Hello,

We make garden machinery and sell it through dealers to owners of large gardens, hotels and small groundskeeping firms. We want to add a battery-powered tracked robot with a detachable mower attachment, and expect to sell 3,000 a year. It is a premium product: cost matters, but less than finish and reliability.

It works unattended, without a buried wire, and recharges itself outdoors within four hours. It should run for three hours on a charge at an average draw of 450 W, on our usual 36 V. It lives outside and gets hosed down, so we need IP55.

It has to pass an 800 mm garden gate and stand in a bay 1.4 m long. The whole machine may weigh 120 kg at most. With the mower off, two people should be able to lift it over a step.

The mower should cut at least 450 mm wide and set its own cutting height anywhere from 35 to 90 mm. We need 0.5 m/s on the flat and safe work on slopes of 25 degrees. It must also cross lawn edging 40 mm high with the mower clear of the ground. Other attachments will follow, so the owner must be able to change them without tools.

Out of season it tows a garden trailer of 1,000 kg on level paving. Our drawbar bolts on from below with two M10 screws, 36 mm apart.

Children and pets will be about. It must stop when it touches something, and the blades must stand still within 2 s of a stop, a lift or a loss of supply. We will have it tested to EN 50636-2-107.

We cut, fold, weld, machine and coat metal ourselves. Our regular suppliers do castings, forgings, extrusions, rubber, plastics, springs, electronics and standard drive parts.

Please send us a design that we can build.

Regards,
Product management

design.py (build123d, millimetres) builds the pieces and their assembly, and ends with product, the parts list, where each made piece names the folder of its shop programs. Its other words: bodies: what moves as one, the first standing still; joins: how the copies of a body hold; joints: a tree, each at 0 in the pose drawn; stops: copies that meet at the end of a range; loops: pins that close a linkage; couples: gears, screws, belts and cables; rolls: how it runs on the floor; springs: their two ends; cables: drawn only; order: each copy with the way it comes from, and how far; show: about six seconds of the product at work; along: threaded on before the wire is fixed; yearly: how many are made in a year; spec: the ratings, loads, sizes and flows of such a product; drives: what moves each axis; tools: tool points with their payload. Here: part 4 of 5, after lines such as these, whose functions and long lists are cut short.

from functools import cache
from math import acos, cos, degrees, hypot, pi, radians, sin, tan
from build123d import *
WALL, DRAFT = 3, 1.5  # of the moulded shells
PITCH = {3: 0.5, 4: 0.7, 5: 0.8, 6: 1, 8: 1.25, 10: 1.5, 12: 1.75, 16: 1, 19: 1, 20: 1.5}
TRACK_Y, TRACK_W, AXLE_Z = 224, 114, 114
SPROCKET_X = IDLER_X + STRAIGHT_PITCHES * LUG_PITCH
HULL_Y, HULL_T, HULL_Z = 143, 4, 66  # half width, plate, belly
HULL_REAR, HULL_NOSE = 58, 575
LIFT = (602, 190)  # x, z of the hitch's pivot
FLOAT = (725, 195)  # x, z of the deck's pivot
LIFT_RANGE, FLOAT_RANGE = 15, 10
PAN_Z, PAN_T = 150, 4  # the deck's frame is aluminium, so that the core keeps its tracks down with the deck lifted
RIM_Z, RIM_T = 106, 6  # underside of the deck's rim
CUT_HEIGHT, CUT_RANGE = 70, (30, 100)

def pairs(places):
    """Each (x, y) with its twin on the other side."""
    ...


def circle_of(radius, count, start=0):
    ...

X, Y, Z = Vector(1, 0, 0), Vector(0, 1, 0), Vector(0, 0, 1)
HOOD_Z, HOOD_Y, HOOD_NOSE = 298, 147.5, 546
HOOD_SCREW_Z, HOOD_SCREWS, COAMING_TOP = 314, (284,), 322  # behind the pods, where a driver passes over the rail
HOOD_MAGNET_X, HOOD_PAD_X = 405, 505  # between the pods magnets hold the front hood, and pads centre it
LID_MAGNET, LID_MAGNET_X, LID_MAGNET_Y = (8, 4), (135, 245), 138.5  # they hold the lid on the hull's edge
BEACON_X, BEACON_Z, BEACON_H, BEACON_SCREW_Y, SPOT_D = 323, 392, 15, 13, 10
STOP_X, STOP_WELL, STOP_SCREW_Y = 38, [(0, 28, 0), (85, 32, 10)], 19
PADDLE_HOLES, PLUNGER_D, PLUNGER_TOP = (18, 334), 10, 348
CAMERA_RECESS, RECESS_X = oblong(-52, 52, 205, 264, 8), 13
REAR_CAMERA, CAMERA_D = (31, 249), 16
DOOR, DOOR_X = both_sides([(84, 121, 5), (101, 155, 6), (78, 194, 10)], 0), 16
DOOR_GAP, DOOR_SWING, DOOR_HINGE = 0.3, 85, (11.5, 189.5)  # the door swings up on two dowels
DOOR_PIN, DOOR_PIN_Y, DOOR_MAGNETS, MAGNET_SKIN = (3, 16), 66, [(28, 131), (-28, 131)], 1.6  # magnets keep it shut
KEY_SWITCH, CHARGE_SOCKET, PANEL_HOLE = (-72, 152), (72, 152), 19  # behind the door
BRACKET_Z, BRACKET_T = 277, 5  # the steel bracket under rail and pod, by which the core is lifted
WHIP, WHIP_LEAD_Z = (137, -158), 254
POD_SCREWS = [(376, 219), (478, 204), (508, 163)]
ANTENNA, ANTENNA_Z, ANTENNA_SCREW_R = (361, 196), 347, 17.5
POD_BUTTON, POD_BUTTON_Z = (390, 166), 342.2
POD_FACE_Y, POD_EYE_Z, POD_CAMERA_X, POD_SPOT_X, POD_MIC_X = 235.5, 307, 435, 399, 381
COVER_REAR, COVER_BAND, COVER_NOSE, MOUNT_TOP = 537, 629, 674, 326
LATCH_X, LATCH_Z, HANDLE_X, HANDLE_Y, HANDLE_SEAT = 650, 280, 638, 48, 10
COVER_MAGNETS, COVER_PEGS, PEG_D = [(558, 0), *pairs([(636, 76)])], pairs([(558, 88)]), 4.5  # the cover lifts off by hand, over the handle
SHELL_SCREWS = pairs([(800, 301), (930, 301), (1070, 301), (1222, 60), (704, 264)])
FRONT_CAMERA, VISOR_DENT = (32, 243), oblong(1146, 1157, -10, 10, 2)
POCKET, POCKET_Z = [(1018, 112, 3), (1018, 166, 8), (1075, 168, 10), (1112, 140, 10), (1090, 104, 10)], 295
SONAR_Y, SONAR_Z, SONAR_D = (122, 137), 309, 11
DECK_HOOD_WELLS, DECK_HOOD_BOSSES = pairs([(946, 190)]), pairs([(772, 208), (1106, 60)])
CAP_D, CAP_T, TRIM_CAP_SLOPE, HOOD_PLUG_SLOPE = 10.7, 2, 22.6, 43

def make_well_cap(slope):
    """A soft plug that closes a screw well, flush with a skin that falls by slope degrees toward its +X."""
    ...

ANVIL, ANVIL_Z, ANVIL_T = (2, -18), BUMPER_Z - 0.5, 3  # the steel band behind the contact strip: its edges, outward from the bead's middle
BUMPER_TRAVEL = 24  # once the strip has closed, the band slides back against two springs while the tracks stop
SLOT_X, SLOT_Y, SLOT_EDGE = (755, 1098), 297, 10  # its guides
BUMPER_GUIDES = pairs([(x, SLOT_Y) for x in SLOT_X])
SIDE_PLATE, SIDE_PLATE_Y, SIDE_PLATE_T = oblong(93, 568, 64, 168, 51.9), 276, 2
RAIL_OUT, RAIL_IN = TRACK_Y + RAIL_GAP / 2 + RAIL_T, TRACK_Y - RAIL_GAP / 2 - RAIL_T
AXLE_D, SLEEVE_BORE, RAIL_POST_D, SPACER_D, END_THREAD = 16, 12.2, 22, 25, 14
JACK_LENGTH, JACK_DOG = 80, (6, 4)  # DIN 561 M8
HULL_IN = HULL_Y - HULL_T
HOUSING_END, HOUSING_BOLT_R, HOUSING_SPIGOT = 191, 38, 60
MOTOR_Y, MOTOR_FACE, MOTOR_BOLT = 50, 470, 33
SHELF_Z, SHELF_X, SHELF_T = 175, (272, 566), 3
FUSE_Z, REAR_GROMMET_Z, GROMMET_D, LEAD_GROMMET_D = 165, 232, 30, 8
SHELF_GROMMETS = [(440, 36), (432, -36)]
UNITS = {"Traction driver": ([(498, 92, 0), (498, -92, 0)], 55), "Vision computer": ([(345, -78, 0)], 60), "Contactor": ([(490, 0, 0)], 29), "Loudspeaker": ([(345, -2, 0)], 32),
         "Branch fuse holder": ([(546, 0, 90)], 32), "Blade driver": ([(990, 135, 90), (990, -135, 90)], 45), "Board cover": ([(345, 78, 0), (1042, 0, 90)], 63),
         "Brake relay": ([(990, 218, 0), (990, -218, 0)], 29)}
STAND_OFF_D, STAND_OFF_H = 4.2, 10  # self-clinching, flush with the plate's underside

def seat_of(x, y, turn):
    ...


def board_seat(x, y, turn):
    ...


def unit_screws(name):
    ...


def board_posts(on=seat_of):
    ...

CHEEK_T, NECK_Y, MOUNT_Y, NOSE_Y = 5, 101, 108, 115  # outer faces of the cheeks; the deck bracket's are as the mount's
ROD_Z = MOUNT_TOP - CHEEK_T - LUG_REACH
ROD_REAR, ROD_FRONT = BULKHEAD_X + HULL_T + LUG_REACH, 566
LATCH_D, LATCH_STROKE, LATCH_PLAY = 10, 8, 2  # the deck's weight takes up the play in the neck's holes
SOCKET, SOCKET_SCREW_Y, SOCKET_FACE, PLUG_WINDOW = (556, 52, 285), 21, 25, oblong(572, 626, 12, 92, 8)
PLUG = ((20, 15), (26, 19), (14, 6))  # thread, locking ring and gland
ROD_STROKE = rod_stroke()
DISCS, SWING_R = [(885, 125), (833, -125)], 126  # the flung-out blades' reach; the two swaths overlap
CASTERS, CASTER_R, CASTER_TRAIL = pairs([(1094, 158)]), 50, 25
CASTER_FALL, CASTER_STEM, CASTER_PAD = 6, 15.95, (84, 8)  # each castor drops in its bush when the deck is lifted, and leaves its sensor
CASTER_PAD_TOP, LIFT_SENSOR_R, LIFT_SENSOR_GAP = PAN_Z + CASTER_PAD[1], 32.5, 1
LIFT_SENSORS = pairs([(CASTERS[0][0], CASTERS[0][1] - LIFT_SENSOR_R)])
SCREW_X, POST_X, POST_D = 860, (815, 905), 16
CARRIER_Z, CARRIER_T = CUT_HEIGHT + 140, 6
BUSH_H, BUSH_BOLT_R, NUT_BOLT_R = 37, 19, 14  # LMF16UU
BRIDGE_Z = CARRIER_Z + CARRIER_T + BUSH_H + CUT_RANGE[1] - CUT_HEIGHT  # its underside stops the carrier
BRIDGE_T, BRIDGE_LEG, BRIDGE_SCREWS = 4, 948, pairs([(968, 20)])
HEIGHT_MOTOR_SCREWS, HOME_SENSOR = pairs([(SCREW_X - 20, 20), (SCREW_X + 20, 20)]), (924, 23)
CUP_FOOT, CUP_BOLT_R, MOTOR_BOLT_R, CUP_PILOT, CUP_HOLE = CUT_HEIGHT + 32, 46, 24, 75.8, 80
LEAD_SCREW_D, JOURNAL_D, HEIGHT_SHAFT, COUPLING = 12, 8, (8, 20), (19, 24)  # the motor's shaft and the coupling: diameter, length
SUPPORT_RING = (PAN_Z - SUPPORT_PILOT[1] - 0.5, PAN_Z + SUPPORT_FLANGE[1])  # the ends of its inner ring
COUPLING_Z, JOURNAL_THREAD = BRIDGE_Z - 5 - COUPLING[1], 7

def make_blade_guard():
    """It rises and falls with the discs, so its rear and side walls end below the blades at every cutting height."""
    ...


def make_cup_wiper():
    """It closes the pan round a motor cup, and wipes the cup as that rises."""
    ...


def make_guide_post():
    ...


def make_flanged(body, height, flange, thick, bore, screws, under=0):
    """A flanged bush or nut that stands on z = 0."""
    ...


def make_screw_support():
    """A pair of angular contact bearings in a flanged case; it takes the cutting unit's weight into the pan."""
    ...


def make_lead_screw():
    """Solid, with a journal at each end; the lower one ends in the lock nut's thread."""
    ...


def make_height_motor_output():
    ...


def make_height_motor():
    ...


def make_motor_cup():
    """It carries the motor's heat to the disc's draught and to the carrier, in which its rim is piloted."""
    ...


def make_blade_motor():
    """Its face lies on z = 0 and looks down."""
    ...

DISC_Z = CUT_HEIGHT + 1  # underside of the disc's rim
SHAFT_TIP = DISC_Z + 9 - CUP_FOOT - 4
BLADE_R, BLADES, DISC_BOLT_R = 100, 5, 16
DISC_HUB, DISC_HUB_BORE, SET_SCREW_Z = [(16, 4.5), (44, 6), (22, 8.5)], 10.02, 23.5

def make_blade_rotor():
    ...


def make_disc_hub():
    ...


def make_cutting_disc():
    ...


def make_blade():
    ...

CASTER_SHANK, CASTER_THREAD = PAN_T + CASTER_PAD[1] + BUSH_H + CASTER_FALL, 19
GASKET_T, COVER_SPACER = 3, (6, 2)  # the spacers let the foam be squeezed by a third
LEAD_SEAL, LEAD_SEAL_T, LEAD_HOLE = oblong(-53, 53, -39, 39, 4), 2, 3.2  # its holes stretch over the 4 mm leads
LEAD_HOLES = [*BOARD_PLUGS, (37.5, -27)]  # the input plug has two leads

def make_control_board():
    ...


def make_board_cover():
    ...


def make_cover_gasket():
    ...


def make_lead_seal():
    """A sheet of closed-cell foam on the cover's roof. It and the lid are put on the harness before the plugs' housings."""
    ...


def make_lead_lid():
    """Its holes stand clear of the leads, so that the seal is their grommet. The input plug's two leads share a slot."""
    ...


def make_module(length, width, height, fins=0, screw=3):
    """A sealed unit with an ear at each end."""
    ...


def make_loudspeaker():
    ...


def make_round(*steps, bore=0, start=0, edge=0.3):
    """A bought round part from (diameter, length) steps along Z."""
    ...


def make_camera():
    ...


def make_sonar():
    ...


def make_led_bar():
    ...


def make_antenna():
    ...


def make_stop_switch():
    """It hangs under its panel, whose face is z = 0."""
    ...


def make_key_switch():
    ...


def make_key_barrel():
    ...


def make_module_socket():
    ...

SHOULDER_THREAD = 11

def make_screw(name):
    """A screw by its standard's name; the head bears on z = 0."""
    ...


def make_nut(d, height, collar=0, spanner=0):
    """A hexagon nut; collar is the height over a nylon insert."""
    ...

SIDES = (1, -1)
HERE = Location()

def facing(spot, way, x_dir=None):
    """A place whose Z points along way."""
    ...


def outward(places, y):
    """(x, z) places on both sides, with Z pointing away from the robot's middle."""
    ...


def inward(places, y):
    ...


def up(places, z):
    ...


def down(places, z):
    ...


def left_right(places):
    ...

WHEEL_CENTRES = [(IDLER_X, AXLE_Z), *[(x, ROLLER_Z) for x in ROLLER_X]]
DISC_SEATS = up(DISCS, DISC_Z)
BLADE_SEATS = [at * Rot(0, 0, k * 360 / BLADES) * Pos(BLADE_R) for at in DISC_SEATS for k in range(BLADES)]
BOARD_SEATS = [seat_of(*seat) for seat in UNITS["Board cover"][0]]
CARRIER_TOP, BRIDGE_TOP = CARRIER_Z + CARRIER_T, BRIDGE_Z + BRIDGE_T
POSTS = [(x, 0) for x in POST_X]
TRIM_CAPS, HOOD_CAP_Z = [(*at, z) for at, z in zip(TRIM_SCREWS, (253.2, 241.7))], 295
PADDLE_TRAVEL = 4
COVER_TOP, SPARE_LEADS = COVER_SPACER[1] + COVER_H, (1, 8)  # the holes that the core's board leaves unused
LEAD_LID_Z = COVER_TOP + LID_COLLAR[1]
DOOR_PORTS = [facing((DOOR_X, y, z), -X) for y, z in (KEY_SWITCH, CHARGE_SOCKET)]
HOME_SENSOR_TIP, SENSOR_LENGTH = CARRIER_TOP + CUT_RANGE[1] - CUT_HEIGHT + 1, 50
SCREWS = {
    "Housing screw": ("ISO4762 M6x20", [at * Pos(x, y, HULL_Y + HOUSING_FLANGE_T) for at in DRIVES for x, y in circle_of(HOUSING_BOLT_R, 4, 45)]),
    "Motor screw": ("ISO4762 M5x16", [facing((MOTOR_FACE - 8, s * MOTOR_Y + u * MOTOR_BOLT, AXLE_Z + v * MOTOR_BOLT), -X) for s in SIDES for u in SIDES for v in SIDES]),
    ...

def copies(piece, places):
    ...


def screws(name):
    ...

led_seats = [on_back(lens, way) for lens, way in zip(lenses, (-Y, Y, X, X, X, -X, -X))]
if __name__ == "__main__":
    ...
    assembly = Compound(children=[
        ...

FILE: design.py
        *copies(make_nut(5, 4.7, 6.2), down(BRIDGE_SCREWS, PAN_Z - PAN_T)),  # Bridge nut
        *copies(make_round(LID_MAGNET, edge=0.2), up(pairs([(x, LID_MAGNET_Y) for x in (*LID_MAGNET_X, HOOD_MAGNET_X)]), COAMING_TOP) + up(COVER_MAGNETS, MOUNT_TOP)),  # Lid magnet
        *copies(make_round(LID_MAGNET, edge=0.2), [facing((x, y, z), X) for x in (DOOR_X - LID_MAGNET[1] - 0.1, DOOR_X + MAGNET_SKIN) for y, z in DOOR_MAGNETS]),  # Door magnet
        *copies(make_round(DOOR_PIN), outward([DOOR_HINGE], DOOR_PIN_Y)),  # Door pin
        DOOR_PORTS[0] * make_key_switch(),  # Key switch-1
        DOOR_PORTS[0] * make_key_barrel(),  # Key barrel-1
        DOOR_PORTS[1] * make_round((PANEL_HOLE, 30), (22, 2), (17, 2), start=-30),  # Charge socket-1
        *copies(make_nut(PANEL_HOLE, 3, spanner=22), [at * Pos(0, 0, -WALL - 3) for at in DOOR_PORTS]),  # Panel nut
        *copies(make_guide_post(), up(POSTS, PAN_Z)),  # Guide post
        *copies(make_round((28, CARRIER_Z + CUT_RANGE[0] - CUT_HEIGHT - PAN_Z), bore=POST_D - 0.5), up(POSTS, PAN_Z)),  # Stop buffer
        *copies(make_flanged(28, BUSH_H, 48, 6, POST_D, circle_of(BUSH_BOLT_R, 4, 45)), up(POSTS, CARRIER_TOP)),  # Linear bearing
        Pos(SCREW_X, 0, CARRIER_TOP) * make_flanged(18, 6, 36, 6, LEAD_SCREW_D + 0.05, circle_of(NUT_BOLT_R, 2, 90), under=16),  # Lead nut-1
        Pos(SCREW_X, 0, 0) * make_lead_screw(),  # Lead screw-1
        Pos(SCREW_X, 0, 0) * make_height_motor_output(),  # Height motor output-1
        Pos(SCREW_X, 0, COUPLING_Z) * make_round(COUPLING, bore=JOURNAL_D),  # Coupling-1
        Pos(SCREW_X, 0, 0) * make_screw_support(),  # Screw support-1
        Pos(SCREW_X, 0, SUPPORT_RING[0]) * make_round((14, SUPPORT_RING[1] - SUPPORT_RING[0]), bore=JOURNAL_D + 0.02),  # Screw support ring-1
        facing((SCREW_X, 0, SUPPORT_RING[0]), -Z) * make_nut(8, 4),  # Journal nut-1
        Pos(SCREW_X, 0, BRIDGE_TOP) * make_height_motor(),  # Height motor-1
        Pos(*HOME_SENSOR, HOME_SENSOR_TIP) * make_round((8, SENSOR_LENGTH)),  # Home sensor-1
        *copies(make_nut(8, 4), up([HOME_SENSOR], BRIDGE_TOP) + down([HOME_SENSOR], BRIDGE_Z) + up(LIFT_SENSORS, CASTER_PAD_TOP)),  # Sensor nut
        *copies(make_motor_cup(), up(DISCS, CUP_FOOT)),  # Motor cup
        *copies(make_cup_wiper(), up(DISCS, PAN_Z)),  # Cup wiper
        HERE * make_blade_guard(),  # Blade guard-1
        *copies(make_blade_motor(), up(DISCS, CUP_FOOT + 4)),  # Blade motor
        *copies(make_blade_rotor(), up(DISCS, CUP_FOOT + 4)),  # Blade rotor
        *copies(make_disc_hub(), DISC_SEATS),  # Disc hub
        *copies(make_round((4, 6), start=-6), [facing((x + 10, y, DISC_Z + SET_SCREW_Z), X) for x, y in DISCS]),  # Hub set screw
        *copies(make_round((15, 1.2), bore=5.3), up(DISCS, DISC_Z + 7.8)),  # Hub washer
        *copies(make_cutting_disc(), DISC_SEATS),  # Cutting disc
        *copies(make_round((5, 6), bore=4, start=-6, edge=0), [at * Rot(180, 0, 0) for at in BLADE_SEATS]),  # Blade insert
        *copies(make_round((6, 7), bore=5, start=-7, edge=0), down(left_right(POD_SCREWS), BRACKET_Z + BRACKET_T)),  # Pod insert
        *copies(make_round((6, 7), bore=5, start=-7, edge=0), down(SHELL_SCREWS, RIM_Z + RIM_T)),  # Shell insert
        *copies(make_blade(), [at * Pos(0, 0, -1) for at in BLADE_SEATS]),  # Blade
        *copies(make_round((4, 5.5), (6, 1.1), (12, 2), start=-5.5), [at * Rot(180, 0, 0) for at in BLADE_SEATS]),  # Blade screw
        *copies(make_well_cap(TRIM_CAP_SLOPE), [Pos(x, s * y, z) * Rot(0, 0, s * 82) for s in SIDES for x, y, z in TRIM_CAPS]),  # Trim cap
        *copies(make_well_cap(HOOD_PLUG_SLOPE), [Pos(x, y, HOOD_CAP_Z) * Rot(0, 0, s * 81) for (x, y), s in zip(DECK_HOOD_WELLS, SIDES)]),  # Hood plug
        *copies(make_control_board(), [board_seat(*seat) for seat in UNITS["Board cover"][0]]),  # Control board
        *copies(make_round((STAND_OFF_D, STAND_OFF_H), bore=3, edge=0), [at * Pos(0, 0, -STAND_OFF_H) for at in board_posts(board_seat)]),  # Board stand off
        *copies(make_cover_gasket(), BOARD_SEATS),  # Cover gasket
        *copies(make_round(COVER_SPACER, bore=3.2, edge=0), unit_screws("Board cover")),  # Cover spacer
        *copies(make_board_cover(), [at * Pos(0, 0, COVER_SPACER[1]) for at in BOARD_SEATS]),  # Board cover
        *copies(make_lead_seal(), [at * Pos(0, 0, COVER_TOP) for at in BOARD_SEATS]),  # Lead seal
        *copies(make_lead_lid(), [at * Pos(0, 0, LEAD_LID_Z) for at in BOARD_SEATS]),  # Lead lid
        *copies(make_round((4, 8), (7, 1.5), start=-8), [BOARD_SEATS[0] * Pos(*LEAD_HOLES[k], COVER_TOP + LEAD_SEAL_T) for k in SPARE_LEADS]),  # Blanking plug
        *copies(make_module(44, 36, 30), [seat_of(*seat) for seat in UNITS["Brake relay"][0]]),  # Brake relay
        *copies(make_module(96, 64, 32, 6), [seat_of(*seat) for seat in UNITS["Traction driver"][0]]),  # Traction driver
        *copies(make_module(76, 50, 26, 5), [seat_of(*seat) for seat in UNITS["Blade driver"][0]]),  # Blade driver
        seat_of(*UNITS["Vision computer"][0][0]) * make_module(106, 86, 34, 8),  # Vision computer-1
        seat_of(*UNITS["Contactor"][0][0]) * make_module(44, 44, 42),  # Contactor-1
        seat_of(*UNITS["Loudspeaker"][0][0]) * make_loudspeaker(),  # Loudspeaker-1
        facing((HULL_REAR, 0, FUSE_Z), -X) * make_module(50, 24, 24, screw=4),  # Fuse holder-1
        seat_of(*UNITS["Branch fuse holder"][0][0]) * make_module(50, 24, 24),  # Branch fuse holder-1
        *copies(make_round((GROMMET_D, 6), (GROMMET_D + 6, 2), bore=GROMMET_D - 4, start=-6), up(SHELF_GROMMETS, SHELF_Z) + [facing((HULL_REAR, 0, z), -X) for z in (REAR_GROMMET_Z, FUSE_Z - 32)]),  # Grommet
        *copies(make_round((LEAD_GROMMET_D, HULL_T), (LEAD_GROMMET_D + 3, 1.5), bore=6, start=-HULL_T), inward([(WHIP[0], WHIP_LEAD_Z)], HULL_IN)),  # Lead grommet
        Pos(*SOCKET) * make_module_socket(),  # Module socket-1
        Pos(*SOCKET) * facing((SOCKET_FACE, 0, 0), X) * make_round(*PLUG, start=-PLUG[0][1]),  # Module plug-1
        Pos(STOP_X, 0, HOOD_Z + WALL) * make_stop_switch(),  # Stop switch-1
        facing((STOP_X, 0, HOOD_Z - HULL_T), -Z) * make_nut(16, 4, spanner=19),  # Stop switch nut-1
        Pos(STOP_X, 0, HOOD_Z + WALL - 8 + PADDLE_TRAVEL) * make_round((PLUNGER_D, PLUNGER_TOP - HOOD_Z - WALL + 8 - PADDLE_TRAVEL)),  # Stop plunger-1
        *copies(make_antenna(), up(pairs([ANTENNA]), ANTENNA_Z)),  # Antenna
        Pos(*WHIP, BRACKET_Z + BRACKET_T) * make_round((8, 13), (18, 28), (13, 44), (7, 21), (3.5, 124), (5, 9), start=-13),  # Whip antenna-1
        facing((*WHIP, BRACKET_Z), -Z, Y) * make_nut(8, 6.8),  # Whip nut-1
        *copies(make_camera(), [facing((RECESS_X + WALL, s * REAR_CAMERA[0], REAR_CAMERA[1]), -X) for s in SIDES] + [facing((1186.4, s * FRONT_CAMERA[0], FRONT_CAMERA[1]), X) for s in SIDES]),  # Camera
        *copies(make_round((30, 24), (40, 2.5), (16, 1.5), start=-24), outward([(POD_CAMERA_X, POD_EYE_Z)], POD_FACE_Y - 3)),  # Side camera
        *copies(make_round((SPOT_D, 16), (13, 2), start=-16), outward([(POD_SPOT_X, POD_EYE_Z)], POD_FACE_Y - 3.6) + [Pos(BEACON_X, 0, BEACON_Z)]),  # Spot lamp
        *copies(make_round((12, 18), (14.5, 2), start=-18), up(pairs([POD_BUTTON]), POD_BUTTON_Z)),  # Pod button
        *copies(make_sonar(), [facing((POCKET[0][0] - 4.2, s * sum(SONAR_Y) / 2, SONAR_Z), X) for s in SIDES]),  # Ultrasonic sensor
        *copies(make_led_bar(), led_seats),  # LED bar
        *screws("Housing screw"),  # Housing screw
        *screws("Motor screw"),  # Motor screw
        *screws("Sprocket screw"),  # Sprocket screw
        *screws("Shaft screw"),  # Shaft screw
        *screws("Rail bolt"),  # Rail bolt
        *screws("Inner axle screw"),  # Inner axle screw
        *screws("Outer axle screw"),  # Outer axle screw
        *screws("Idler screw"),  # Idler screw
        *screws("Side plate screw"),  # Side plate screw
        *screws("Shelf screw"),  # Shelf screw
        *screws("Bracket screw"),  # Bracket screw
        *screws("Side panel screw"),  # Side panel screw
        *screws("Hood screw"),  # Hood screw
        *screws("Cap screw"),  # Cap screw
        *screws("Rear panel screw"),  # Rear panel screw
        *screws("Fuse screw"),  # Fuse screw
        *screws("Beacon screw"),  # Beacon screw
        *screws("Antenna screw"),  # Antenna screw
        *screws("Rail screw"),  # Rail screw
        *screws("Grip screw"),  # Grip screw
        *screws("Pod screw"),  # Pod screw
        *screws("Receiver screw"),  # Receiver screw
        *screws("Clamp screw"),  # Clamp screw
        *screws("Core unit screw"),  # Core unit screw
        *screws("Driver screw"),  # Driver screw
        *screws("Board screw"),  # Board screw
        *screws("Board cover screw"),  # Board cover screw
        *screws("Lead lid screw"),  # Lead lid screw
        *screws("Socket screw"),  # Socket screw
        *screws("Latch screw"),  # Latch screw
        *screws("Handle screw"),  # Handle screw
        *screws("Post screw"),  # Post screw
        *screws("Bridge screw"),  # Bridge screw
        *screws("Height motor screw"),  # Height motor screw
        *screws("Bush screw"),  # Bush screw
        *screws("Support screw"),  # Support screw
        *screws("Caster screw"),  # Caster screw
        *screws("Blade guard screw"),  # Blade guard screw
        *screws("Cup screw"),  # Cup screw
        *screws("Blade motor screw"),  # Blade motor screw
        *screws("Disc screw"),  # Disc screw
        *screws("Hub screw"),  # Hub screw
        *screws("Guard screw"),  # Guard screw
        *screws("Comb screw"),  # Comb screw
        *screws("Shell screw"),  # Shell screw
        *screws("Deck hood screw"),  # Deck hood screw
        *screws("Trim screw"),  # Trim screw
    ])

# ---------------------------------------------------------------- the product


def n(piece, *numbers):
    """Names of copies; without numbers, all of a kind of screw, or the only one."""
    return [f"{piece}-{k}" for k in numbers or range(1, len(SCREWS[piece][1]) + 1 if piece in SCREWS else 2)]


def nth(piece, group, size=1):
    """The copies of one side, wheel or disc (counted from 0), where each has size of them."""
    return n(piece, *range(group * size + 1, (group + 1) * size + 1))


def each(pieces, group=0):
    return [copy for piece in pieces.split(", ") for copy in nth(piece, group)]


def put(names, way, travel):
    return {"put": names, "from": list(way), "travel": travel}


def led(names, *path):
    return {"put": names, "path": [list(move) for move in path]}


def drive(names):
    """A step for screws that all point the same way."""
    piece, _, number = names[0].rpartition("-")
    standard, places = SCREWS[piece]
    way = Plane(places[int(number) - 1]).z_dir
    return put(names, [round(v) for v in way], float(standard.split("x")[1]) + 2)


def group(name, *steps):
    return {"group": name, "steps": list(steps)}


def made(material, finish, *names):
    return {name: {"folder": name.lower().replace(" ", "_"), "material": material, "finish": finish} for name in names}


def bought(what, finish, material, threads=None, **grams):
    """A bought unit; each further word names one of its parts, with its grams."""
    return {name.replace("_", " "): {"bought": what, "finish": finish, "material": material, "grams": mass,
                                     **({"threads": threads} if threads and name == next(iter(grams)) else {})} for name, mass in grams.items()}


def thread(male, d, start, end, pitch=None):
    return {"male": male, "d": d, "pitch": pitch or PITCH[d], "from": list(start), "to": list(end)}


def hinge(name, on, at, axis, **more):
    return {"name": name, "type": "hinge", "on": on, "moves": name, "at": list(at), "axis": list(axis), **more}


def slide(name, on, at, axis, travel, **more):
    return {**hinge(name, on, at, axis, **more), "type": "slide", "range": list(travel)}


STEEL, BLACK_PAINT, ZINC, BLACK_ZINC = "mild steel S235", "#242526 paint", "zinc steel", "blackened zinc steel"
GREY, BLACK, GREEN, WHITE = "#47484a plastic", "#232425 plastic", "#4d5a2a plastic", "#f6f6f6 plastic"
GEARBOX_RATIO, LEAD = 50, 3
GEARBOX_THREADS = ([thread(False, 6, (x, y, HULL_IN), (x, y, HULL_IN - 12)) for x, y in circle_of(HOUSING_BOLT_R, 4, 45)]
                   + [thread(False, 5, *[(MOTOR_FACE - SPROCKET_X + deep, u * MOTOR_BOLT, MOTOR_Y + v * MOTOR_BOLT) for deep in (0, 11)]) for u in SIDES for v in SIDES])
LOCKED = [f"{kind} screw" for kind in ("Housing", "Motor", "Sprocket", "Shaft", "Inner axle", "Outer axle", "Side plate", "Bracket", "Clamp", "Core unit", "Driver", "Board",
                                       "Latch", "Post", "Height motor", "Bush", "Support", "Caster", "Blade guard", "Cup", "Blade motor", "Disc", "Hub", "Comb")] + ["Rail bolt"]
LOCKS = dict.fromkeys(LOCKED, " thread lock") | dict.fromkeys(("Board cover screw", "Idler screw"), " nylon patch")  # liquid lock would craze the cover; the idler is set again in service


def screw_entry(name):
    standard = SCREWS[name][0]
    entry = {"bought": standard + LOCKS.get(name, ""), "finish": "black zinc flake steel"}
    if standard.startswith("ISO7380-2"):
        d, length = (int(v) for v in standard.split("M")[1].split("x"))
        entry |= {"bought": f"flanged button head screw M{d} x {length}, ISO 7380-2" + LOCKS.get(name, ""), "material": "steel",
                  "grams": round(make_screw(standard).volume * 7.85e-3, 1), "threads": [thread(True, d, (0, 0, -length), (0, 0, 0))]}
    return entry


PIECES = {
    **made(STEEL, BLACK_PAINT, "Hull", "Coaming", "Rear wall", "Bulkhead", "Nose wall", "Tow bracket", "Tow plate", "Battery tray", "Nose bracket", "Shelf", "Battery clamp",
           "Pod bracket left", "Pod bracket right", "Grip strip", "Module mount", "Neck", "Hook rod", "Rod lug", "Mount bar", "Mount lug", "Side guard left",
           "Side guard right", "Bumper band", "Track rail", "Outer rail", "Rail spacer", "Sprocket ring"),
    **made("aluminium 5052-H32", BLACK_PAINT, "Cutting pan", "Pan rib", "Caster pad", "Deck rim", "Deck bracket", "Lifting handle", "Handle back", "Carrier", "Bridge", "Blade guard", "Lead lid"),
    **made(STEEL, BLACK_ZINC, "Yoke"),
    **made(STEEL, "#323335 paint", "Side plate"),
    **made("free-cutting steel 11SMnPb30", BLACK_ZINC, "Wheel axle", "Axle sleeve", "Rail post", "Pivot pin"),
    **made("steel C45", BLACK_ZINC, "Drive shaft", "Sprocket hub"),
    **made("aluminium 6061-T6", "black anodised aluminium", "Bearing housing", "Disc hub", "Wheel hub"),
    **made("ASA", GREY, "Hood cap", "Battery lid", "Front hood", "Hitch cover", "Rail left", "Rail right", "Deck hood"),
    **made("ASA", "#38393b plastic", "Deck shell", "Rear door"),
    **made("ASA", BLACK, "Side panel left", "Side panel right", "Fascia"),
    **made("ASA", GREEN, "Rear panel", "Pod left", "Pod right", "Side trim left", "Side trim right", "Front trim"),
    **made("ASA", "#f0403e plastic", "Stop paddle"),
    **made("PC", WHITE, "Hood strip left", "Hood strip right", "Rear lamp left", "Rear lamp right", "Rear bar", "Headlamp left", "Headlamp right"),
    **made("PC", "#d9821a plastic", "Beacon"),
    **made("PC-ABS V0", BLACK, "Board cover"),
    **made("PA6-GF30", BLACK, "Sprocket", "Idler", "Road roller", "Cutting disc"),
    **made("TPE", GREEN, "Trim cap"), **made("TPE", GREY, "Hood plug"),
    **made("rubber NR", "#262627 rubber", "Track"),
    **made("rubber EPDM", "#303133 rubber", "Bumper"), **made("foam", "#303133 rubber", "Lead seal", "Cover gasket", "Cup wiper"),
    **made("aluminium A380", BLACK_PAINT, "Comb", "Motor cup"),
    **made("stainless steel 420", "stainless steel", "Blade"),
    **made("FR4", "green", "Control board"),
    **{name: screw_entry(name) for name in SCREWS},

    **{name: {"bought": standard} for name, standard in (
        ("Caster nut", "ISO7040 M12"), ("Caster washer", "ISO7089 M12"), ("Whip nut", "ISO4032 M8"), ("Tensioning nut", "ISO4032 M8"), ("Hub set screw", "ISO4026 M4x6 thread lock"),
        ("Shelf nut", "ISO7040 M5"), ("Guard nut", "ISO7040 M5"), ("Bridge nut", "ISO7040 M5"), ("Stud nut", "ISO4035 M8"), ("Sensor nut", "ISO4035 M8x1"), ("Lid magnet", "MAGNET 8x4"),
        ("Clevis clip", "DIN6799 8"), ("Pivot clip", "DIN6799 12"), ("Blade insert", "INSERT M4x6"), ("Board stand off", "STANDOFF M3x10"),
        ("Pod insert", "INSERT M5x7"), ("Shell insert", "INSERT M5x7"), ("Bumper nut", "ISO4032 M6"), ("Journal nut", "ISO4035 M8x1 thread lock"), ("Door magnet", "MAGNET 8x4"),
        ("Door pin", "ISO2338 3x16"))},
    **bought("sealed ball bearing 6001-2RS C3", "steel", "steel", Wheel_bearing_inner=7, Wheel_bearing_outer=15),
    **bought("sealed ball bearing 6205-2RS C3", "steel", "steel", Drive_bearing_inner=42, Drive_bearing_outer=86),
    **bought("right-angle planetary gearbox 50:1, 80 N m peak, 20 mm hollow shaft", "aluminium", "aluminium", GEARBOX_THREADS, Gearbox=2500, Gearbox_output=450, Gearbox_input=60),
    **bought("brushless motor 36 V 350 W 2750 rpm with 2 N m spring-applied brake and magnetic encoder, IP65", "black paint", "steel",
             Track_motor=2100, Track_rotor=1100, Track_brake=650, Track_encoder=60),
    **bought("linear actuator 36 V 60 W, 2 kN, self-locking screw, with end switches and CAN controller, IP66", "black paint", "aluminium", Push_rod_case=1250, Push_rod=300),
    **bought("brushless motor 36 V 150 W 3000 rpm with Hall sensors, sealed bearings and lip seal", "black paint", "steel",
             [thread(False, 4, (x, y, 0), (x, y, 8)) for x, y in circle_of(MOTOR_BOLT_R, 4)], Blade_motor=900, Blade_rotor=420),
    **bought("DC gear motor 36 V 15 W 80 rpm 1.2 N m with Hall encoder and suppression capacitors, 8 mm shaft, IP65", "steel", "steel", Height_motor=380, Height_motor_output=24),
    **bought("lead screw Tr12x3, ends turned to 8 for an FK8 support, with bronze flange nut", "steel", "steel",
             [thread(True, 8, (0, 0, SUPPORT_RING[0] - JOURNAL_THREAD), (0, 0, SUPPORT_RING[0]), 1)], Lead_screw=85, Lead_nut=60),
    **bought("fixed screw support FK8, sealed angular contact bearings", "blackened steel", "steel", Screw_support=120, Screw_support_ring=20),
    **bought("clamp coupling 8 x 8, 19 x 24, slit, with two clamp screws, 2 N m", "aluminium", "aluminium", Coupling=14),
    **bought("swivel castor 100 mm, 16 mm ground stem with M12 end, sealed races, rubber tyre", "black rubber", "steel",
             [thread(True, 12, (0, 0, CASTER_SHANK + CASTER_THREAD), (0, 0, CASTER_SHANK))], Caster_stem=340, Caster_fork=380, Caster_wheel=260),
    **bought("flanged plain bush 16 mm, polymer liner, LMF16 size", "aluminium", "aluminium", Caster_bush=60),
    **bought("key switch 19 mm, 48 V 5 A, two positions, key comes out in both, IP65", "steel", "zinc", [thread(True, PANEL_HOLE, (0, 0, -12), (0, 0, 0))], Key_switch=35, Key_barrel=8),
    **bought("charging socket 19 mm with cap, 2 x 15 A, IP67", "black plastic", "PA6", [thread(True, PANEL_HOLE, (0, 0, -12), (0, 0, 0))], Charge_socket=20),
    **bought("panel nut M19 x 1", "brass", "brass", [thread(False, PANEL_HOLE, (0, 0, 0), (0, 0, 3))], Panel_nut=3),
    **bought("motor brake relay, 3 changeover contacts 20 A, with 1.2 ohm 100 J resistors on its NC contacts, coil 12 V 0.9 W with diode, IP67", "black plastic", "PBT", Brake_relay=90),
    **bought("emergency stop switch 16 mm, latching, pull to release, 2 NC contacts 3 A, IP65", "black plastic", "PA6", [thread(True, 16, (0, 0, -32), (0, 0, 0))], Stop_switch=22, Stop_plunger=4),
    **bought("panel nut M16 x 1", "brass", "brass", [thread(False, 16, (0, 0, 0), (0, 0, 4))], Stop_switch_nut=4),
    **bought("lithium-ion battery 36 V 48 Ah with protection board, thermistor and a second output fused at 5 A, IP67", "black plastic", "PC-ABS", Battery=11250),
    **bought("wireless charging receiver 42 V 600 W, potted coil and rectifier", "black plastic", "PA6", Charging_receiver=750),
    **bought("brushless motor driver 36 V 30 A with brake output, CAN, IP67", "black paint", "aluminium", Traction_driver=340),
    **bought("brushless motor driver 36 V 15 A, CAN, IP67", "aluminium", "aluminium", Blade_driver=170),
    **bought("vision computer 12 V 15 W with dual RTK receiver, inertial unit and 4G, IP67", "aluminium", "aluminium", Vision_computer=480),
    **bought("sealed DC contactor 48 V 100 A, coil 12 V 3 W", "black plastic", "PBT", Contactor=180),
    **bought("waterproof loudspeaker 8 ohm 3 W in its box", "black plastic", "PA6", Loudspeaker=55),
    **bought("sealed fuse holder with 60 A 58 V fuse", "black plastic", "PA6", Fuse_holder=45),
    **bought("sealed two-way fuse holder with 30 A and 5 A 58 V fuses", "black plastic", "PA6", Branch_fuse_holder=45),
    **bought("screw-locked socket, 2 x 30 A and 6 signal pins, IP67, on bracket", "black plastic", "PA6", [thread(False, PLUG[0][0], (SOCKET_FACE, 0, 0), (SOCKET_FACE - PLUG[0][1] - 1, 0, 0))], Module_socket=70),
    **bought("screw-locked plug, 2 x 30 A and 6 signal pins, IP67", "black plastic", "PA6", [thread(True, PLUG[0][0], (0, 0, -PLUG[0][1]), (0, 0, 0))], Module_plug=50),
    **bought("GNSS helix antenna with flange", "#38393b plastic", "ASA", Antenna=60),
    **bought("whip antenna 868 MHz, M8 stud", "black rubber", "TPU", [thread(True, 8, (0, 0, -13), (0, 0, 0))], Whip_antenna=35),
    **bought("camera module 16 mm, 5 V, IP67", "black plastic", "PC", Camera=14),
    **bought("wide-angle camera 30 mm, 5 V, heated, IP67", "black plastic", "PC", Side_camera=38),
    **bought("twin ultrasonic sensor 12 V, IP67", "black plastic", "PBT", Ultrasonic_sensor=12),
    **bought("inductive home switch M8 x 1, factor 1 (2 mm range on aluminium too), 12 V", "steel", "stainless steel", [thread(True, 8, (0, 0, 0), (0, 0, SENSOR_LENGTH), 1)], Home_sensor=18),
    **bought("inductive switch M8 x 1, 2 mm range, 12 V, PNP 200 mA, normally open, IP67", "steel", "stainless steel", [thread(True, 8, (0, 0, 0), (0, 0, SENSOR_LENGTH), 1)], Lift_sensor=18),
    **bought("safety edge contact strip 8 mm with 8k2 end resistor", "black rubber", "rubber EPDM", Contact_strip=110),
    **bought("LED bar 12 V 1 W, potted", "white plastic", "PC", LED_bar=3),
    **bought("LED panel lamp 10 mm 12 V 0.5 W", "white plastic", "PC", Spot_lamp=3),
    **bought("sealed push button 12 mm", "black plastic", "PA6", Pod_button=5),
    **bought("bridge handle, 96 mm centres", "#38393b plastic", "PA6-GF30", Handle=65),
    **bought("spring bolt latch, 10 mm bevelled bolt, 8 mm stroke, with lever and hold-back notch", "blackened steel", "steel", Spring_bolt=70, Latch_bolt_left=24, Latch_bolt_right=24),
    **bought("extension spring 1.4 x 12.8, 60 mm free inside its eyes, 0.9 N/mm", "stainless steel", "stainless spring steel 301", Bumper_spring=13),
    **bought("shoulder screw ISO 7379 8 x 25, M6, thread lock", "stainless steel", "stainless steel", [thread(True, 6, (0, 0, -SHOULDER_THREAD), (0, 0, 0))], Bumper_screw=17),
    **bought("shoulder screw ISO 7379 8 x 10, M6, thread lock", "stainless steel", "stainless steel", [thread(True, 6, (0, 0, -SHOULDER_THREAD), (0, 0, 0))], Bumper_stud=11),
    **bought("extension spring 2.5 x 18, 72 mm free inside its eyes, 5 N/mm", "stainless steel", "stainless spring steel 301", Float_spring=45),
    **bought("shoulder screw ISO 7379 10 x 25, M8", "blackened steel", "steel", [thread(True, 8, (0, 0, -13), (0, 0, 0))], Float_stud=29),
    **bought("blade shoulder screw 6 x 1.1, M4, thread lock", "stainless steel", "stainless steel", [thread(True, 4, (0, 0, -5.5), (0, 0, 0))], Blade_screw=2.5),
    **bought("clevis pin 10 x 25 with groove", ZINC, "steel", Clevis_pin=18),
    **bought("flanged sintered bronze bush 16 x 20 x 6.5", "bronze", "sintered bronze", Pivot_bush=8),
    **bought("hardened and ground shaft 16 h6 x 133, tapped M8 at both ends", "steel", "steel",
             [thread(False, 8, (0, 0, 0), (0, 0, 16)), thread(False, 8, (0, 0, BRIDGE_Z - PAN_Z), (0, 0, BRIDGE_Z - PAN_Z - 16))], Guide_post=195),
    **bought("flanged linear ball bearing LMF16UU", "steel", "steel", Linear_bearing=120),
    **bought("hollow rubber buffer 15.5 x 28 x 20", "black rubber", "rubber NR", Stop_buffer=10),
    **bought("radial shaft seal 30 x 47 x 7, double lip", "black rubber", "rubber NBR", Shaft_seal=14),
    **bought("ground inner ring IR 25 x 30 x 12", "steel", "steel", Seal_sleeve=20),
    **bought("parallel key DIN 6885 A 6 x 6 x 25", "steel", "steel", Gearbox_key=7),
    **bought("parallel key DIN 6885 A 8 x 7 x 28", "steel", "steel", Sprocket_key=11),
    **bought("shaft end washer 8.4 x 34 x 3", BLACK_ZINC, "steel", Shaft_washer=20),
    **bought("large washer ISO 7093 M5", ZINC, "steel", Hub_washer=1.5),
    **bought("hexagon stand-off M4 x 10, male and female, thread lock", "blackened steel", "steel",
             [thread(True, 4, (0, 0, -6), (0, 0, 0)), thread(False, 4, (0, 0, SIDE_PLATE_Y - RAIL_OUT), (0, 0, SIDE_PLATE_Y - RAIL_OUT - 7))], Plate_spacer=3.5),
    **bought("bearing spacer 12.2 x 16 x 4, faces ground", "steel", "steel", Bearing_spacer=2.6),
    **bought("spacer 3.2 x 6 x 2", "brass", "brass", Cover_spacer=0.3),
    **bought("spacer 8.2 x 16 x 10.5", "black plastic", "acetal", Bumper_spacer=2.2),
    **bought("hexagon set screw with dog point DIN 561 M8 x 80", BLACK_ZINC, "steel", [thread(True, 8, (0, 0, JACK_DOG[1] - JACK_LENGTH), (0, 0, 0))], Tensioning_screw=30),
    **bought("endless ply of rubberised aramid cord, 1.5 x 109", "#262627 rubber", "fabric", Cord_ply=270),
    **bought("blanking plug 4 mm", "black plastic", "PA6", Blanking_plug=0.2),
    **bought("push-in grommet 30 mm", "black rubber", "rubber EPDM", Grommet=2),
    **bought("push-in grommet 8 mm", "black rubber", "rubber EPDM", Lead_grommet=0.2),
}
PIECES["Blade rotor"]["threads"] = [thread(False, 5, (0, 0, SHAFT_TIP), (0, 0, SHAFT_TIP + 10))]
PIECES["Rail post"]["threads"] = [thread(False, 8, (-RAIL_POST_D / 2, 0, 0), (RAIL_POST_D / 2, 0, 0))]

BODIES = {"core": n("Hull")}
JOINTS, COUPLES, DRIVEN = [], [], []
JOINS = [[a, "Hull-1", "weld"] for a in each("Rear wall, Bulkhead, Nose wall, Battery tray") + n("Coaming", 1, 2) + nth("Rail spacer", 0, 8)]  # MIG fillets; the tray is spot-welded
JOINS += [[f"{a}-1", f"{b}-1", how] for a, b, how in (
    ("Tow bracket", "Rear wall", "weld"), ("Tow plate", "Rear wall", "weld"), ("Tow plate", "Tow bracket", "weld"), ("Nose bracket", "Nose wall", "weld"),
    ("Rod lug", "Bulkhead", "weld"), ("Hook rod", "Neck", "weld"), ("Deck rim", "Cutting pan", "weld"), ("Deck bracket", "Cutting pan", "weld"),
    ("Battery", "Battery tray", "rests"), ("Stop paddle", "Stop plunger", "glue"),
    ("Hood strip left", "Front hood", "glue"), ("Hood strip right", "Front hood", "glue"), ("Rear lamp left", "Rear panel", "glue"), ("Rear lamp right", "Rear panel", "glue"),
    ("Rear bar", "Rear panel", "glue"), ("Headlamp left", "Fascia", "glue"), ("Headlamp right", "Fascia", "glue"), ("Fascia", "Deck shell", "glue"),
    ("Front trim", "Deck hood", "glue"), ("Contact strip", "Bumper", "glue"), ("Bumper", "Bumper band", "glue"), ("Coupling", "Lead screw", "clamp"), ("Coupling", "Height motor output", "clamp"),
    ("Mount bar", "Module mount", "weld"), ("Mount lug", "Module mount", "weld"), ("Mount lug", "Mount bar", "weld"))]
LENSES = each("Hood strip left, Hood strip right, Rear lamp left, Rear lamp right, Rear bar, Headlamp left, Headlamp right")
JOINS += [[f"LED bar-{k + 1}", lens, "glue"] for k, lens in enumerate(LENSES)]
JOINS += [["Spot lamp-3", "Front hood-1", "glue"]]
LID_MAGNETS, HOOD_MAGNETS, HITCH_MAGNETS = nth("Lid magnet", 0, 4), n("Lid magnet", 5, 6), n("Lid magnet", 7, 8, 9)
for magnets, shell, steel in ((LID_MAGNETS, "Battery lid-1", n("Coaming", 1, 2, 1, 2)), (HOOD_MAGNETS, "Front hood-1", n("Coaming", 1, 2)), (HITCH_MAGNETS, "Hitch cover-1", n("Module mount", 1, 1, 1))):
    JOINS += [entry for magnet, seat in zip(magnets, steel) for entry in ([magnet, shell, "glue"], [magnet, seat, "magnet"])]
JOINS += [[magnet, "Rear door-1" if k < 2 else "Rear panel-1", "glue"] for k, magnet in enumerate(nth("Door magnet", 0, 4))]
JOINS += [[pin, "Rear door-1", "press"] for pin in n("Door pin", 1, 2)]
JOINS += [[post, "Shelf-1" if k < 4 else "Cutting pan-1", "press"] for k, post in enumerate(nth("Board stand off", 0, 8))]
# grommets and well caps are soft and are pushed into their holes; the brass inserts are melted into their bosses
JOINS += [[grommet, "Shelf-1" if k < 2 else "Rear wall-1", "press"] for k, grommet in enumerate(nth("Grommet", 0, 4))]
JOINS += [[grommet, "Hull-1", "press"] for grommet in nth("Lead grommet", 0, 2)]
SHELL_INSERTS, BUMPER_SPACERS = nth("Shell insert", 0, len(SHELL_SCREWS)), nth("Bumper spacer", 0, 2 * len(BUMPER_GUIDES))
JOINS += [[insert, "Deck shell-1", "press"] for insert in SHELL_INSERTS]
TRACK_UNITS, PODS, SPROCKETS, CUTTERS = [], [], [], []

for k, (hand, s) in enumerate(zip(("left", "right"), SIDES)):
    one, out, back = k + 1, Y * s, -Y * s
    track, rotor, disc, stem, fork, wheel, latch = (f"{hand} {part}" for part in ("track", "rotor", "disc", "caster drop", "caster", "caster wheel", "latch"))
    BODIES[track] = (each("Sprocket, Sprocket ring, Sprocket hub, Shaft washer, Shaft screw, Drive shaft, Gearbox key, Sprocket key, Seal sleeve, Gearbox output", k)
                     + nth("Sprocket screw", k, 5) + nth("Drive bearing inner", k, 2))
    BODIES[rotor] = each("Track rotor, Gearbox input", k)
    BODIES[disc] = (each("Blade rotor, Disc hub, Hub set screw, Hub washer, Hub screw, Cutting disc", k) + nth("Disc screw", k, 3)
                    + nth("Blade insert", k, BLADES) + nth("Blade screw", k, BLADES))
    BODIES[stem], BODIES[fork], BODIES[wheel] = each("Caster stem, Caster washer, Caster nut", k), n("Caster fork", one), n("Caster wheel", one)
    BODIES[latch] = n(f"Latch bolt {hand}")
    JOINTS += [slide(stem, "float", (*CASTERS[k], CASTER_PAD_TOP + BUSH_H / 2), Z, (-CASTER_FALL, 0), holds_by="load", after={"push rod": -ROD_STROKE}),
               slide(latch, "lift", (LATCH_X, s * MOUNT_Y, LATCH_Z), out, (0, LATCH_STROKE), holds_by=[f"Spring bolt-{one}", f"Latch bolt {hand}-1"])]
    JOINTS += [hinge(track, "core", (SPROCKET_X, s * TRACK_Y, AXLE_Z), Y), hinge(rotor, "core", (MOTOR_FACE - 60, s * MOTOR_Y, AXLE_Z), X),
               hinge(disc, "cutting height", (*DISCS[k], CUP_FOOT), Z), hinge(fork, stem, (*CASTERS[k], PAN_Z - 25), Z),
               hinge(wheel, fork, (CASTERS[k][0] - CASTER_TRAIL, CASTERS[k][1], CASTER_R), Y)]
    COUPLES.append({"follows": rotor, "drive": track, "ratio": s * GEARBOX_RATIO, "between": each("Gearbox input, Gearbox output", k), "unit": True})
    DRIVEN += [{"joint": track, "by": each("Track motor, Track rotor", k), "rated": 40, "peak": 80, "speed": 330, "brake": True},
               {"joint": disc, "by": each("Blade motor, Blade rotor", k), "rated": 0.48, "peak": 1.2, "speed": 18000}]
    for j, seat in enumerate(BLADE_SEATS[k * BLADES:(k + 1) * BLADES]):
        BODIES[f"{hand} blade {j + 1}"] = n("Blade", k * BLADES + j + 1)
        JOINTS.append(hinge(f"{hand} blade {j + 1}", disc, seat.position, Z))
        JOINS.append([f"Blade insert-{k * BLADES + j + 1}", f"Cutting disc-{one}", "press"])
    wheels = []
    for j, (x, z) in enumerate(WHEEL_CENTRES):
        w, name = 3 * k + j, f"{hand} roller {j}" if j else f"{hand} idler"
        tyre = f"Road roller-{2 * k + j}" if j else f"Idler-{one}"
        hub = f"Wheel hub-{w + 1}"
        BODIES[name] = [tyre, hub, *nth("Wheel bearing outer", w, 2)]
        JOINS.append([tyre, hub, "overmould"])
        JOINTS.append(hinge(name, "core", (x, s * TRACK_Y, z), Y))
        COUPLES.append({"follows": name, "drive": track, "between": [tyre, f"Sprocket-{one}"], "belt": f"Track-{one}"})
        JOINS += [[ring_, hub, "press"] for ring_ in nth("Wheel bearing outer", w, 2)] + [[ring_, f"Wheel axle-{w + 1}", "press"] for ring_ in nth("Wheel bearing inner", w, 2)]
        rings = [each("Wheel bearing inner, Wheel bearing outer", 2 * w + b) for b in (0, 1)]
        # the wheel comes from its mould with the hub in it
        wheels += [group(name, put([hub], Z, 10), put([tyre], Z, 25), put(rings[0], back, 12), put(n("Bearing spacer", w + 1), out, 16), put(rings[1], out, 12),
                         *([] if j else [put(n("Yoke", one), X, 120)]), put(n("Wheel axle", w + 1), back, 55), put(n("Axle sleeve", w + 1), out, 32)),
                   put([f"@{name}"], out, 30)]
    JOINS += [[ring_, f"Bearing housing-{one}", "press"] for ring_ in nth("Drive bearing outer", k, 2) + n("Shaft seal", one)]
    JOINS += [[part, f"Drive shaft-{one}", "press"] for part in nth("Drive bearing inner", k, 2) + each("Seal sleeve, Gearbox key, Sprocket key", k)]
    JOINS += [[f"Pivot bush-{one}", "Module mount-1", "press"], [f"Pivot bush-{one + 2}", "Neck-1", "press"],
              [f"Lifting handle-{one}", "Cutting pan-1", "weld"], [f"Cup wiper-{one}", "Cutting pan-1", "glue"], [f"Camera-{one}", "Rear panel-1", "glue"],
              [f"Camera-{one + 2}", "Fascia-1", "glue"], [f"Ultrasonic sensor-{one}", "Deck hood-1", "glue"], [f"Hood plug-{one}", "Deck hood-1", "press"],
              [f"Stop buffer-{one}", f"Guide post-{one}", "press"], [f"Blanking plug-{one}", "Lead seal-1", "press"], [f"Track-{one}", f"Cord ply-{one}", "overmould"],
              [f"Coaming-{one}", "Bulkhead-1", "weld"], [f"Handle back-{one}", f"Lifting handle-{one}", "weld"],
              [f"Grip strip-{one}", f"Pod bracket {hand}-1", "weld"]]
    JOINS += [[part, "Cutting pan-1", "weld"] for part in each("Pan rib, Caster pad", k)]
    JOINS += [[part, f"Pod {hand}-1", "glue"] for part in each("Side camera, Spot lamp, Pod button", k)] + [[cap, f"Side trim {hand}-1", "press"] for cap in nth("Trim cap", k, 2)]
    JOINS += [[insert, f"Pod {hand}-1", "press"] for insert in nth("Pod insert", k, 3)]
    rings = [each("Drive bearing inner, Drive bearing outer", 2 * k + b) for b in (0, 1)]
    TRACK_UNITS += [
        group(f"{hand} gearmotor", put(each("Gearbox, Gearbox output, Gearbox input", k), Z, 10),
              put(each("Track motor, Track rotor, Track brake, Track encoder", k), -X, 30), drive(nth("Motor screw", k, 4))),
        led([f"@{hand} gearmotor"], back * 3, Z * 280),
        group(f"{hand} hub carrier", put(n("Bearing housing", one), Z, 10), put(n("Shaft seal", one), out, 12),
              group(f"{hand} shaft", put(n("Drive shaft", one), Z, 10), put(rings[0], back, 60), put(rings[1], out, 70), put(n("Seal sleeve", one), out, 55)),
              put([f"@{hand} shaft"], back, 100), put(each("Gearbox key, Sprocket key", k), X, 10)),
        put([f"@{hand} hub carrier"], out, 50), drive(nth("Housing screw", k, 4)),
        group(f"{hand} track frame", put(n("Track rail", one), Z, 10), put(nth("Rail post", k, 2), out, 30), *wheels, drive(nth("Inner axle screw", k, 5)),
              group(f"{hand} tensioner", put(n("Tensioning screw", one), X, 10), put(n("Tensioning nut", one), -X, 70)), put([f"@{hand} tensioner"], X, 60)),
        put([f"@{hand} track frame"], out, 60), drive(nth("Rail bolt", k, 4))]
    PODS += [
        group(f"{hand} pod", put(n(f"Pod {hand}"), Z, 10), put(nth("Pod insert", k, 3), -Z, 12),
              group(f"{hand} rail", put(n(f"Pod bracket {hand}"), Z, 10), put(n("Grip strip", one), -Z, 10), put(n(f"Rail {hand}"), Z, 50),
                    drive(nth("Rail screw", k, 1)), drive(nth("Grip screw", k, 2))),
              put([f"@{hand} rail"], -Z, 80), drive(nth("Pod screw", k, 3)),
              put(each("Side camera, Spot lamp", k), out, 30), put(each("Antenna, Pod button", k), Z, 25), drive(nth("Antenna screw", k, 3)),
              *([put(n("Whip antenna"), Z, 40), put(n("Whip nut"), -Z, 16)] if s < 0 else [])),
        put([f"@{hand} pod"], out, 60), drive(nth("Bracket screw", k, 4))]
    SPROCKETS += [
        put(n("Sprocket hub", one), out, 45), put(n("Sprocket", one), out, 70), put(n("Sprocket ring", one), out, 35), drive(nth("Sprocket screw", k, 5)),
        put(n("Shaft washer", one), out, 30), drive(n("Shaft screw", one)), put(n("Outer rail", one), out, 20), drive(nth("Outer axle screw", k, 4)),
        {"put": n("Cord ply", one), "in_place": "wound"}, {"put": n("Track", one), "in_place": "wound"},  # they come as one, and are worked over the wheels with the idler drawn in
        drive(n("Idler screw", one)), put(nth("Plate spacer", k, 4), out, 20), put(n("Side plate", one), out, 20), drive(nth("Side plate screw", k, 4))]
    CUTTERS += [
        group(disc, put(n("Cutting disc", one), Z, 10), put(nth("Blade insert", k, BLADES), -Z, 10), put(nth("Blade", k, BLADES), -Z, 10), put(nth("Blade screw", k, BLADES), -Z, 10)),
        put([f"@{disc}"], -Z, 60), drive(nth("Disc screw", k, 3)), put(n("Hub washer", one), -Z, 20), drive(n("Hub screw", one))]


def board_steps(k):
    return [put(n("Control board", k + 1), Z, 20), drive(nth("Board screw", k, 4)), put(n("Cover gasket", k + 1), Z, 20), put(nth("Cover spacer", k, 2), Z, 10),
            put(n("Board cover", k + 1), Z, 40), drive(nth("Board cover screw", k, 2)),  # the leads are plugged in now, through the cover's window
            put(n("Lead seal", k + 1), Z, 10), put(n("Lead lid", k + 1), Z, 10), drive(nth("Lead lid screw", k, 4))]


BODIES |= {
    "lift": (each("Module mount, Mount bar, Mount lug, Neck, Hook rod, Hitch cover, Handle, Module socket, Module plug") + n("Clevis pin", 2) + n("Clevis clip", 2) + n("Spring bolt", 1, 2)
             + nth("Pivot bush", 0, 4) + n("Float stud", 1, 2) + n("Stud nut", 1, 2) + n("Float spring", 1, 2) + n("Socket screw") + n("Latch screw") + n("Handle screw") + HITCH_MAGNETS),
    "push rod swing": n("Push rod case"),
    "push rod": n("Push rod"),
    "float": (each("Deck bracket, Cutting pan, Deck rim, Side guard left, Side guard right, Bridge, Comb, Deck shell, Deck hood, Fascia, Front trim, "
                   "Side trim left, Side trim right, Headlamp left, Headlamp right, Height motor, Home sensor, Screw support")
              + [copy for k in (0, 1) for copy in each("Pan rib, Caster pad, Caster bush, Lift sensor, Lifting handle, Handle back, Guide post, Stop buffer, Cup wiper, Hood plug, "
                                                       "Blade driver, Brake relay, Ultrasonic sensor", k)]
              + n("Stud nut", 3, 4, 5, 6) + nth("Sensor nut", 0, 4) + n("Bridge nut", 1, 2) + nth("Guard nut", 0, 6) + BUMPER_SPACERS + nth("Bumper screw", 0, 6) + nth("Cover spacer", 1, 2)
              + each("Control board, Cover gasket, Board cover, Lead seal, Lead lid", 1) + nth("Board stand off", 1, 4) + nth("Board screw", 1, 4) + nth("Board cover screw", 1, 2)
              + nth("Lead lid screw", 1, 4) + SHELL_INSERTS + n("Pivot pin", 3, 4) + n("Pivot clip", 3, 4) + n("Float stud", 3, 4, 5, 6) + nth("Trim cap", 0, 4) + n("Camera", 3, 4) + n("LED bar", 6, 7)
              + [copy for kind in ("Driver", "Post", "Bridge", "Height motor", "Support", "Caster", "Guard", "Comb", "Shell", "Deck hood", "Trim") for copy in n(f"{kind} screw")]),
    "bumper": each("Bumper, Bumper band, Contact strip") + [copy for k in (0, 1) for copy in each("Bumper stud, Bumper nut, Bumper spring", k)],
    "cutting height": (each("Carrier, Lead nut, Blade guard") + n("Linear bearing", 1, 2) + n("Motor cup", 1, 2) + n("Blade motor", 1, 2)
                       + n("Bush screw") + n("Cup screw") + n("Blade motor screw") + n("Blade guard screw")),
    "lead screw": each("Lead screw, Height motor output, Coupling, Screw support ring, Journal nut"),
    "rear door": n("Rear door") + n("Door pin", 1, 2) + n("Door magnet", 1, 2),
    "key": n("Key barrel"),
    "stop paddle": each("Stop paddle, Stop plunger"),
}
JOINTS = [
    hinge("lift", "core", (LIFT[0], 0, LIFT[1]), -Y, range=[0, LIFT_RANGE]),
    hinge("push rod swing", "core", (ROD_REAR, 0, ROD_Z), Y),
    slide("push rod", "push rod swing", (ROD_FRONT - 80, 0, ROD_Z), X, (-ROD_STROKE, 0)),
    # the ground moves the deck through its casters, at any height of the lift; on a flat floor its whole range is free only when lifted
    hinge("float", "lift", (FLOAT[0], 0, FLOAT[1]), -Y, range=[-FLOAT_RANGE, FLOAT_RANGE], holds_by="load", after={"push rod": -ROD_STROKE}),
    slide("cutting height", "float", (SCREW_X, 0, CARRIER_Z), Z, [v - CUT_HEIGHT for v in CUT_RANGE]),
    hinge("lead screw", "float", (SCREW_X, 0, BRIDGE_TOP), Z),
    slide("bumper", "float", (SLOT_X[1], 0, ANVIL_Z), X, (-BUMPER_TRAVEL, 0)),
    hinge("rear door", "core", (DOOR_HINGE[0], 0, DOOR_HINGE[1]), Y, range=[0, DOOR_SWING], holds_by="hand"),
    hinge("key", "core", (DOOR_X, *KEY_SWITCH), X, range=[0, 90], holds_by=each("Key switch, Key barrel")),
    slide("stop paddle", "core", (STOP_X, 0, PLUNGER_TOP), Z, (-PADDLE_TRAVEL, 0), holds_by=each("Stop switch, Stop plunger")),
    *JOINTS]
COUPLES.append({"follows": "lead screw", "drive": "cutting height", "ratio": -360 / LEAD, "between": each("Lead screw, Lead nut"), "unit": True})
DRIVEN += [{"joint": "push rod", "by": each("Push rod case, Push rod"), "rated": 2000, "peak": 3000, "speed": 8, "brake": True},
           {"joint": "cutting height", "by": each("Height motor, Height motor output"), "rated": 400, "peak": 700, "speed": 4, "brake": True}]

DECK_STEPS = [
    put(n("Cutting pan"), Z, 10), put(n("Deck rim"), Z, 60), put(n("Pan rib", 1, 2), -Z, 110), put(n("Deck bracket") + n("Lifting handle", 1, 2) + n("Caster pad", 1, 2), Z, 20),
    put(n("Handle back", 1, 2), Z, 80), put(nth("Board stand off", 1, 4), -Z, 15), put(n("Caster bush", 1, 2), Z, 10), drive(n("Caster screw")),
    *[put(each("Caster stem, Caster fork, Caster wheel", k), -Z, 120) for k in (0, 1)], put(n("Caster washer", 1, 2), Z, 22), put(n("Caster nut", 1, 2), Z, 22),
    put(n("Lift sensor", 1, 2), Z, 15), put(n("Sensor nut", 3, 4), Z, 45),
    put(each("Screw support, Screw support ring"), Z, 20), drive(n("Support screw")), put(n("Cup wiper", 1, 2), Z, 10),
    put(n("Guide post", 1, 2), Z, 20), drive(n("Post screw", 1, 2)), put(n("Stop buffer", 1, 2), Z, 140),
    group("cutting unit", put(n("Carrier"), Z, 10), put(n("Linear bearing", 1, 2), Z, 10), put(each("Lead screw, Lead nut"), Z, 70), drive(n("Bush screw")),
          *[step for k in (0, 1) for step in (
              group(f"spindle {k + 1}", put(n("Motor cup", k + 1), Z, 10), put(each("Blade motor, Blade rotor", k), Z, 140), drive(nth("Blade motor screw", k, 4))),
              put([f"@spindle {k + 1}"], -Z, 20), drive(nth("Cup screw", k, 4)))]),
    put(["@cutting unit"], Z, 210), put(n("Journal nut"), -Z, 15), put(n("Coupling"), Z, 20), put(n("Bridge"), Z, 30), drive(n("Post screw", 3, 4)), drive(n("Bridge screw")), put(n("Bridge nut", 1, 2), -Z, 15),
    put(each("Height motor, Height motor output"), Z, 25), drive(n("Height motor screw")),
    put(n("Home sensor"), Z, 45), put(n("Sensor nut", 1), Z, 14), put(n("Sensor nut", 2), -Z, 38),
    *board_steps(1), put(n("Blade driver", 1, 2) + n("Brake relay", 1, 2), Z, 20), drive(n("Driver screw")),
    group("neck", put(n("Neck"), Z, 10), put(n("Hook rod"), Y, 230), put(n("Pivot bush", 3), Y, 10), put(n("Pivot bush", 4), -Y, 10)), put(["@neck"], Z, 130),
    *[step for k, s in enumerate(SIDES) for step in (
        put(n("Pivot pin", 3 + k), Y * s, 22), put(n("Pivot clip", 3 + k), X, 20), put(n("Float spring", k + 1), -Y * s, 20), put(n("Float stud", 1 + k, 3 + 2 * k, 4 + 2 * k), -Y * s, 45),
        put(n("Stud nut", 1 + k, 3 + 2 * k, 4 + 2 * k), Y * s, 12))],
    put(n("Side guard left"), Y, 20), put(n("Side guard right"), -Y, 20), drive(nth("Guard screw", 0, 3)), drive(nth("Guard screw", 1, 3)),
    put(nth("Guard nut", 0, 3), -Y, 15), put(nth("Guard nut", 1, 3), Y, 15),
    put(n("Comb"), -Z, 20), drive(n("Comb screw")),
    group("deck skin", put(n("Deck shell"), Z, 10), put(SHELL_INSERTS, -Z, 15),
          group("deck hood", put(n("Deck hood"), Z, 10), put(n("Ultrasonic sensor", 1, 2), -X, 15), put(n("Front trim"), X, 40)), put(["@deck hood"], Z, 20),
          drive(nth("Deck hood screw", 0, 4)), drive(n("Deck hood screw", 5, 6)), put(n("Hood plug", 1, 2), Z, 12),
          group("fascia", put(n("Fascia"), Z, 10), put(n("Camera", 3, 4), -X, 12), put(each("Headlamp left, Headlamp right"), X, 10), put(n("LED bar", 6, 7), -X, 10)),
          put(["@fascia"], (1, 0, 0.35), 70)),
    put(["@deck skin"], Z, 280), drive(n("Shell screw")), put(each("Side trim left, Side trim right"), Z, 100), drive(n("Trim screw")), put(nth("Trim cap", 0, 4), Z, 10),
    group("bumper", put(n("Bumper"), Z, 10), {"put": n("Contact strip"), "in_place": "threaded"},  # it is laid into the open bead
          put(n("Bumper band"), -Z, 20), put(n("Bumper spring", 1, 2), -Z, 15), put(n("Bumper stud", 1, 2), -Z, 25), put(n("Bumper nut", 1, 2), Z, 10)),
    put(BUMPER_SPACERS[:4], -Z, 30), put(["@bumper"], -Z, 110), put(BUMPER_SPACERS[4:], -Z, 20), put(nth("Bumper screw", 0, 6), -Z, 40),
    put(n("Disc hub", 1, 2), -Z, 25), led(n("Hub set screw", 1, 2), X * 20, -Z * 100), put(n("Blade guard"), -Z, 100), drive(n("Blade guard screw")), *CUTTERS]
ORDER = [
    put(n("Hull"), Z, 10), put(each("Rear wall, Bulkhead, Nose wall, Battery tray"), Z, 270), put(n("Coaming", 1, 2), Z, 20),
    put(nth("Rail spacer", 0, 4), Y, 20), put(nth("Rail spacer", 1, 4), -Y, 20), put(n("Tow plate"), -X, 20), put(n("Tow bracket"), -X, 70),
    put(each("Nose bracket, Rod lug"), X, 50), put(n("Lead grommet", 1), -Y, 10), put(n("Lead grommet", 2), Y, 10),
    put(n("Charging receiver"), -Z, 20), drive(n("Receiver screw")), *TRACK_UNITS,
    group("shelf", put(n("Shelf"), Z, 10), put(nth("Board stand off", 0, 4), -Z, 15), put(n("Grommet", 1, 2), Z, 10)), led(["@shelf"], Z * 45, X * 360),
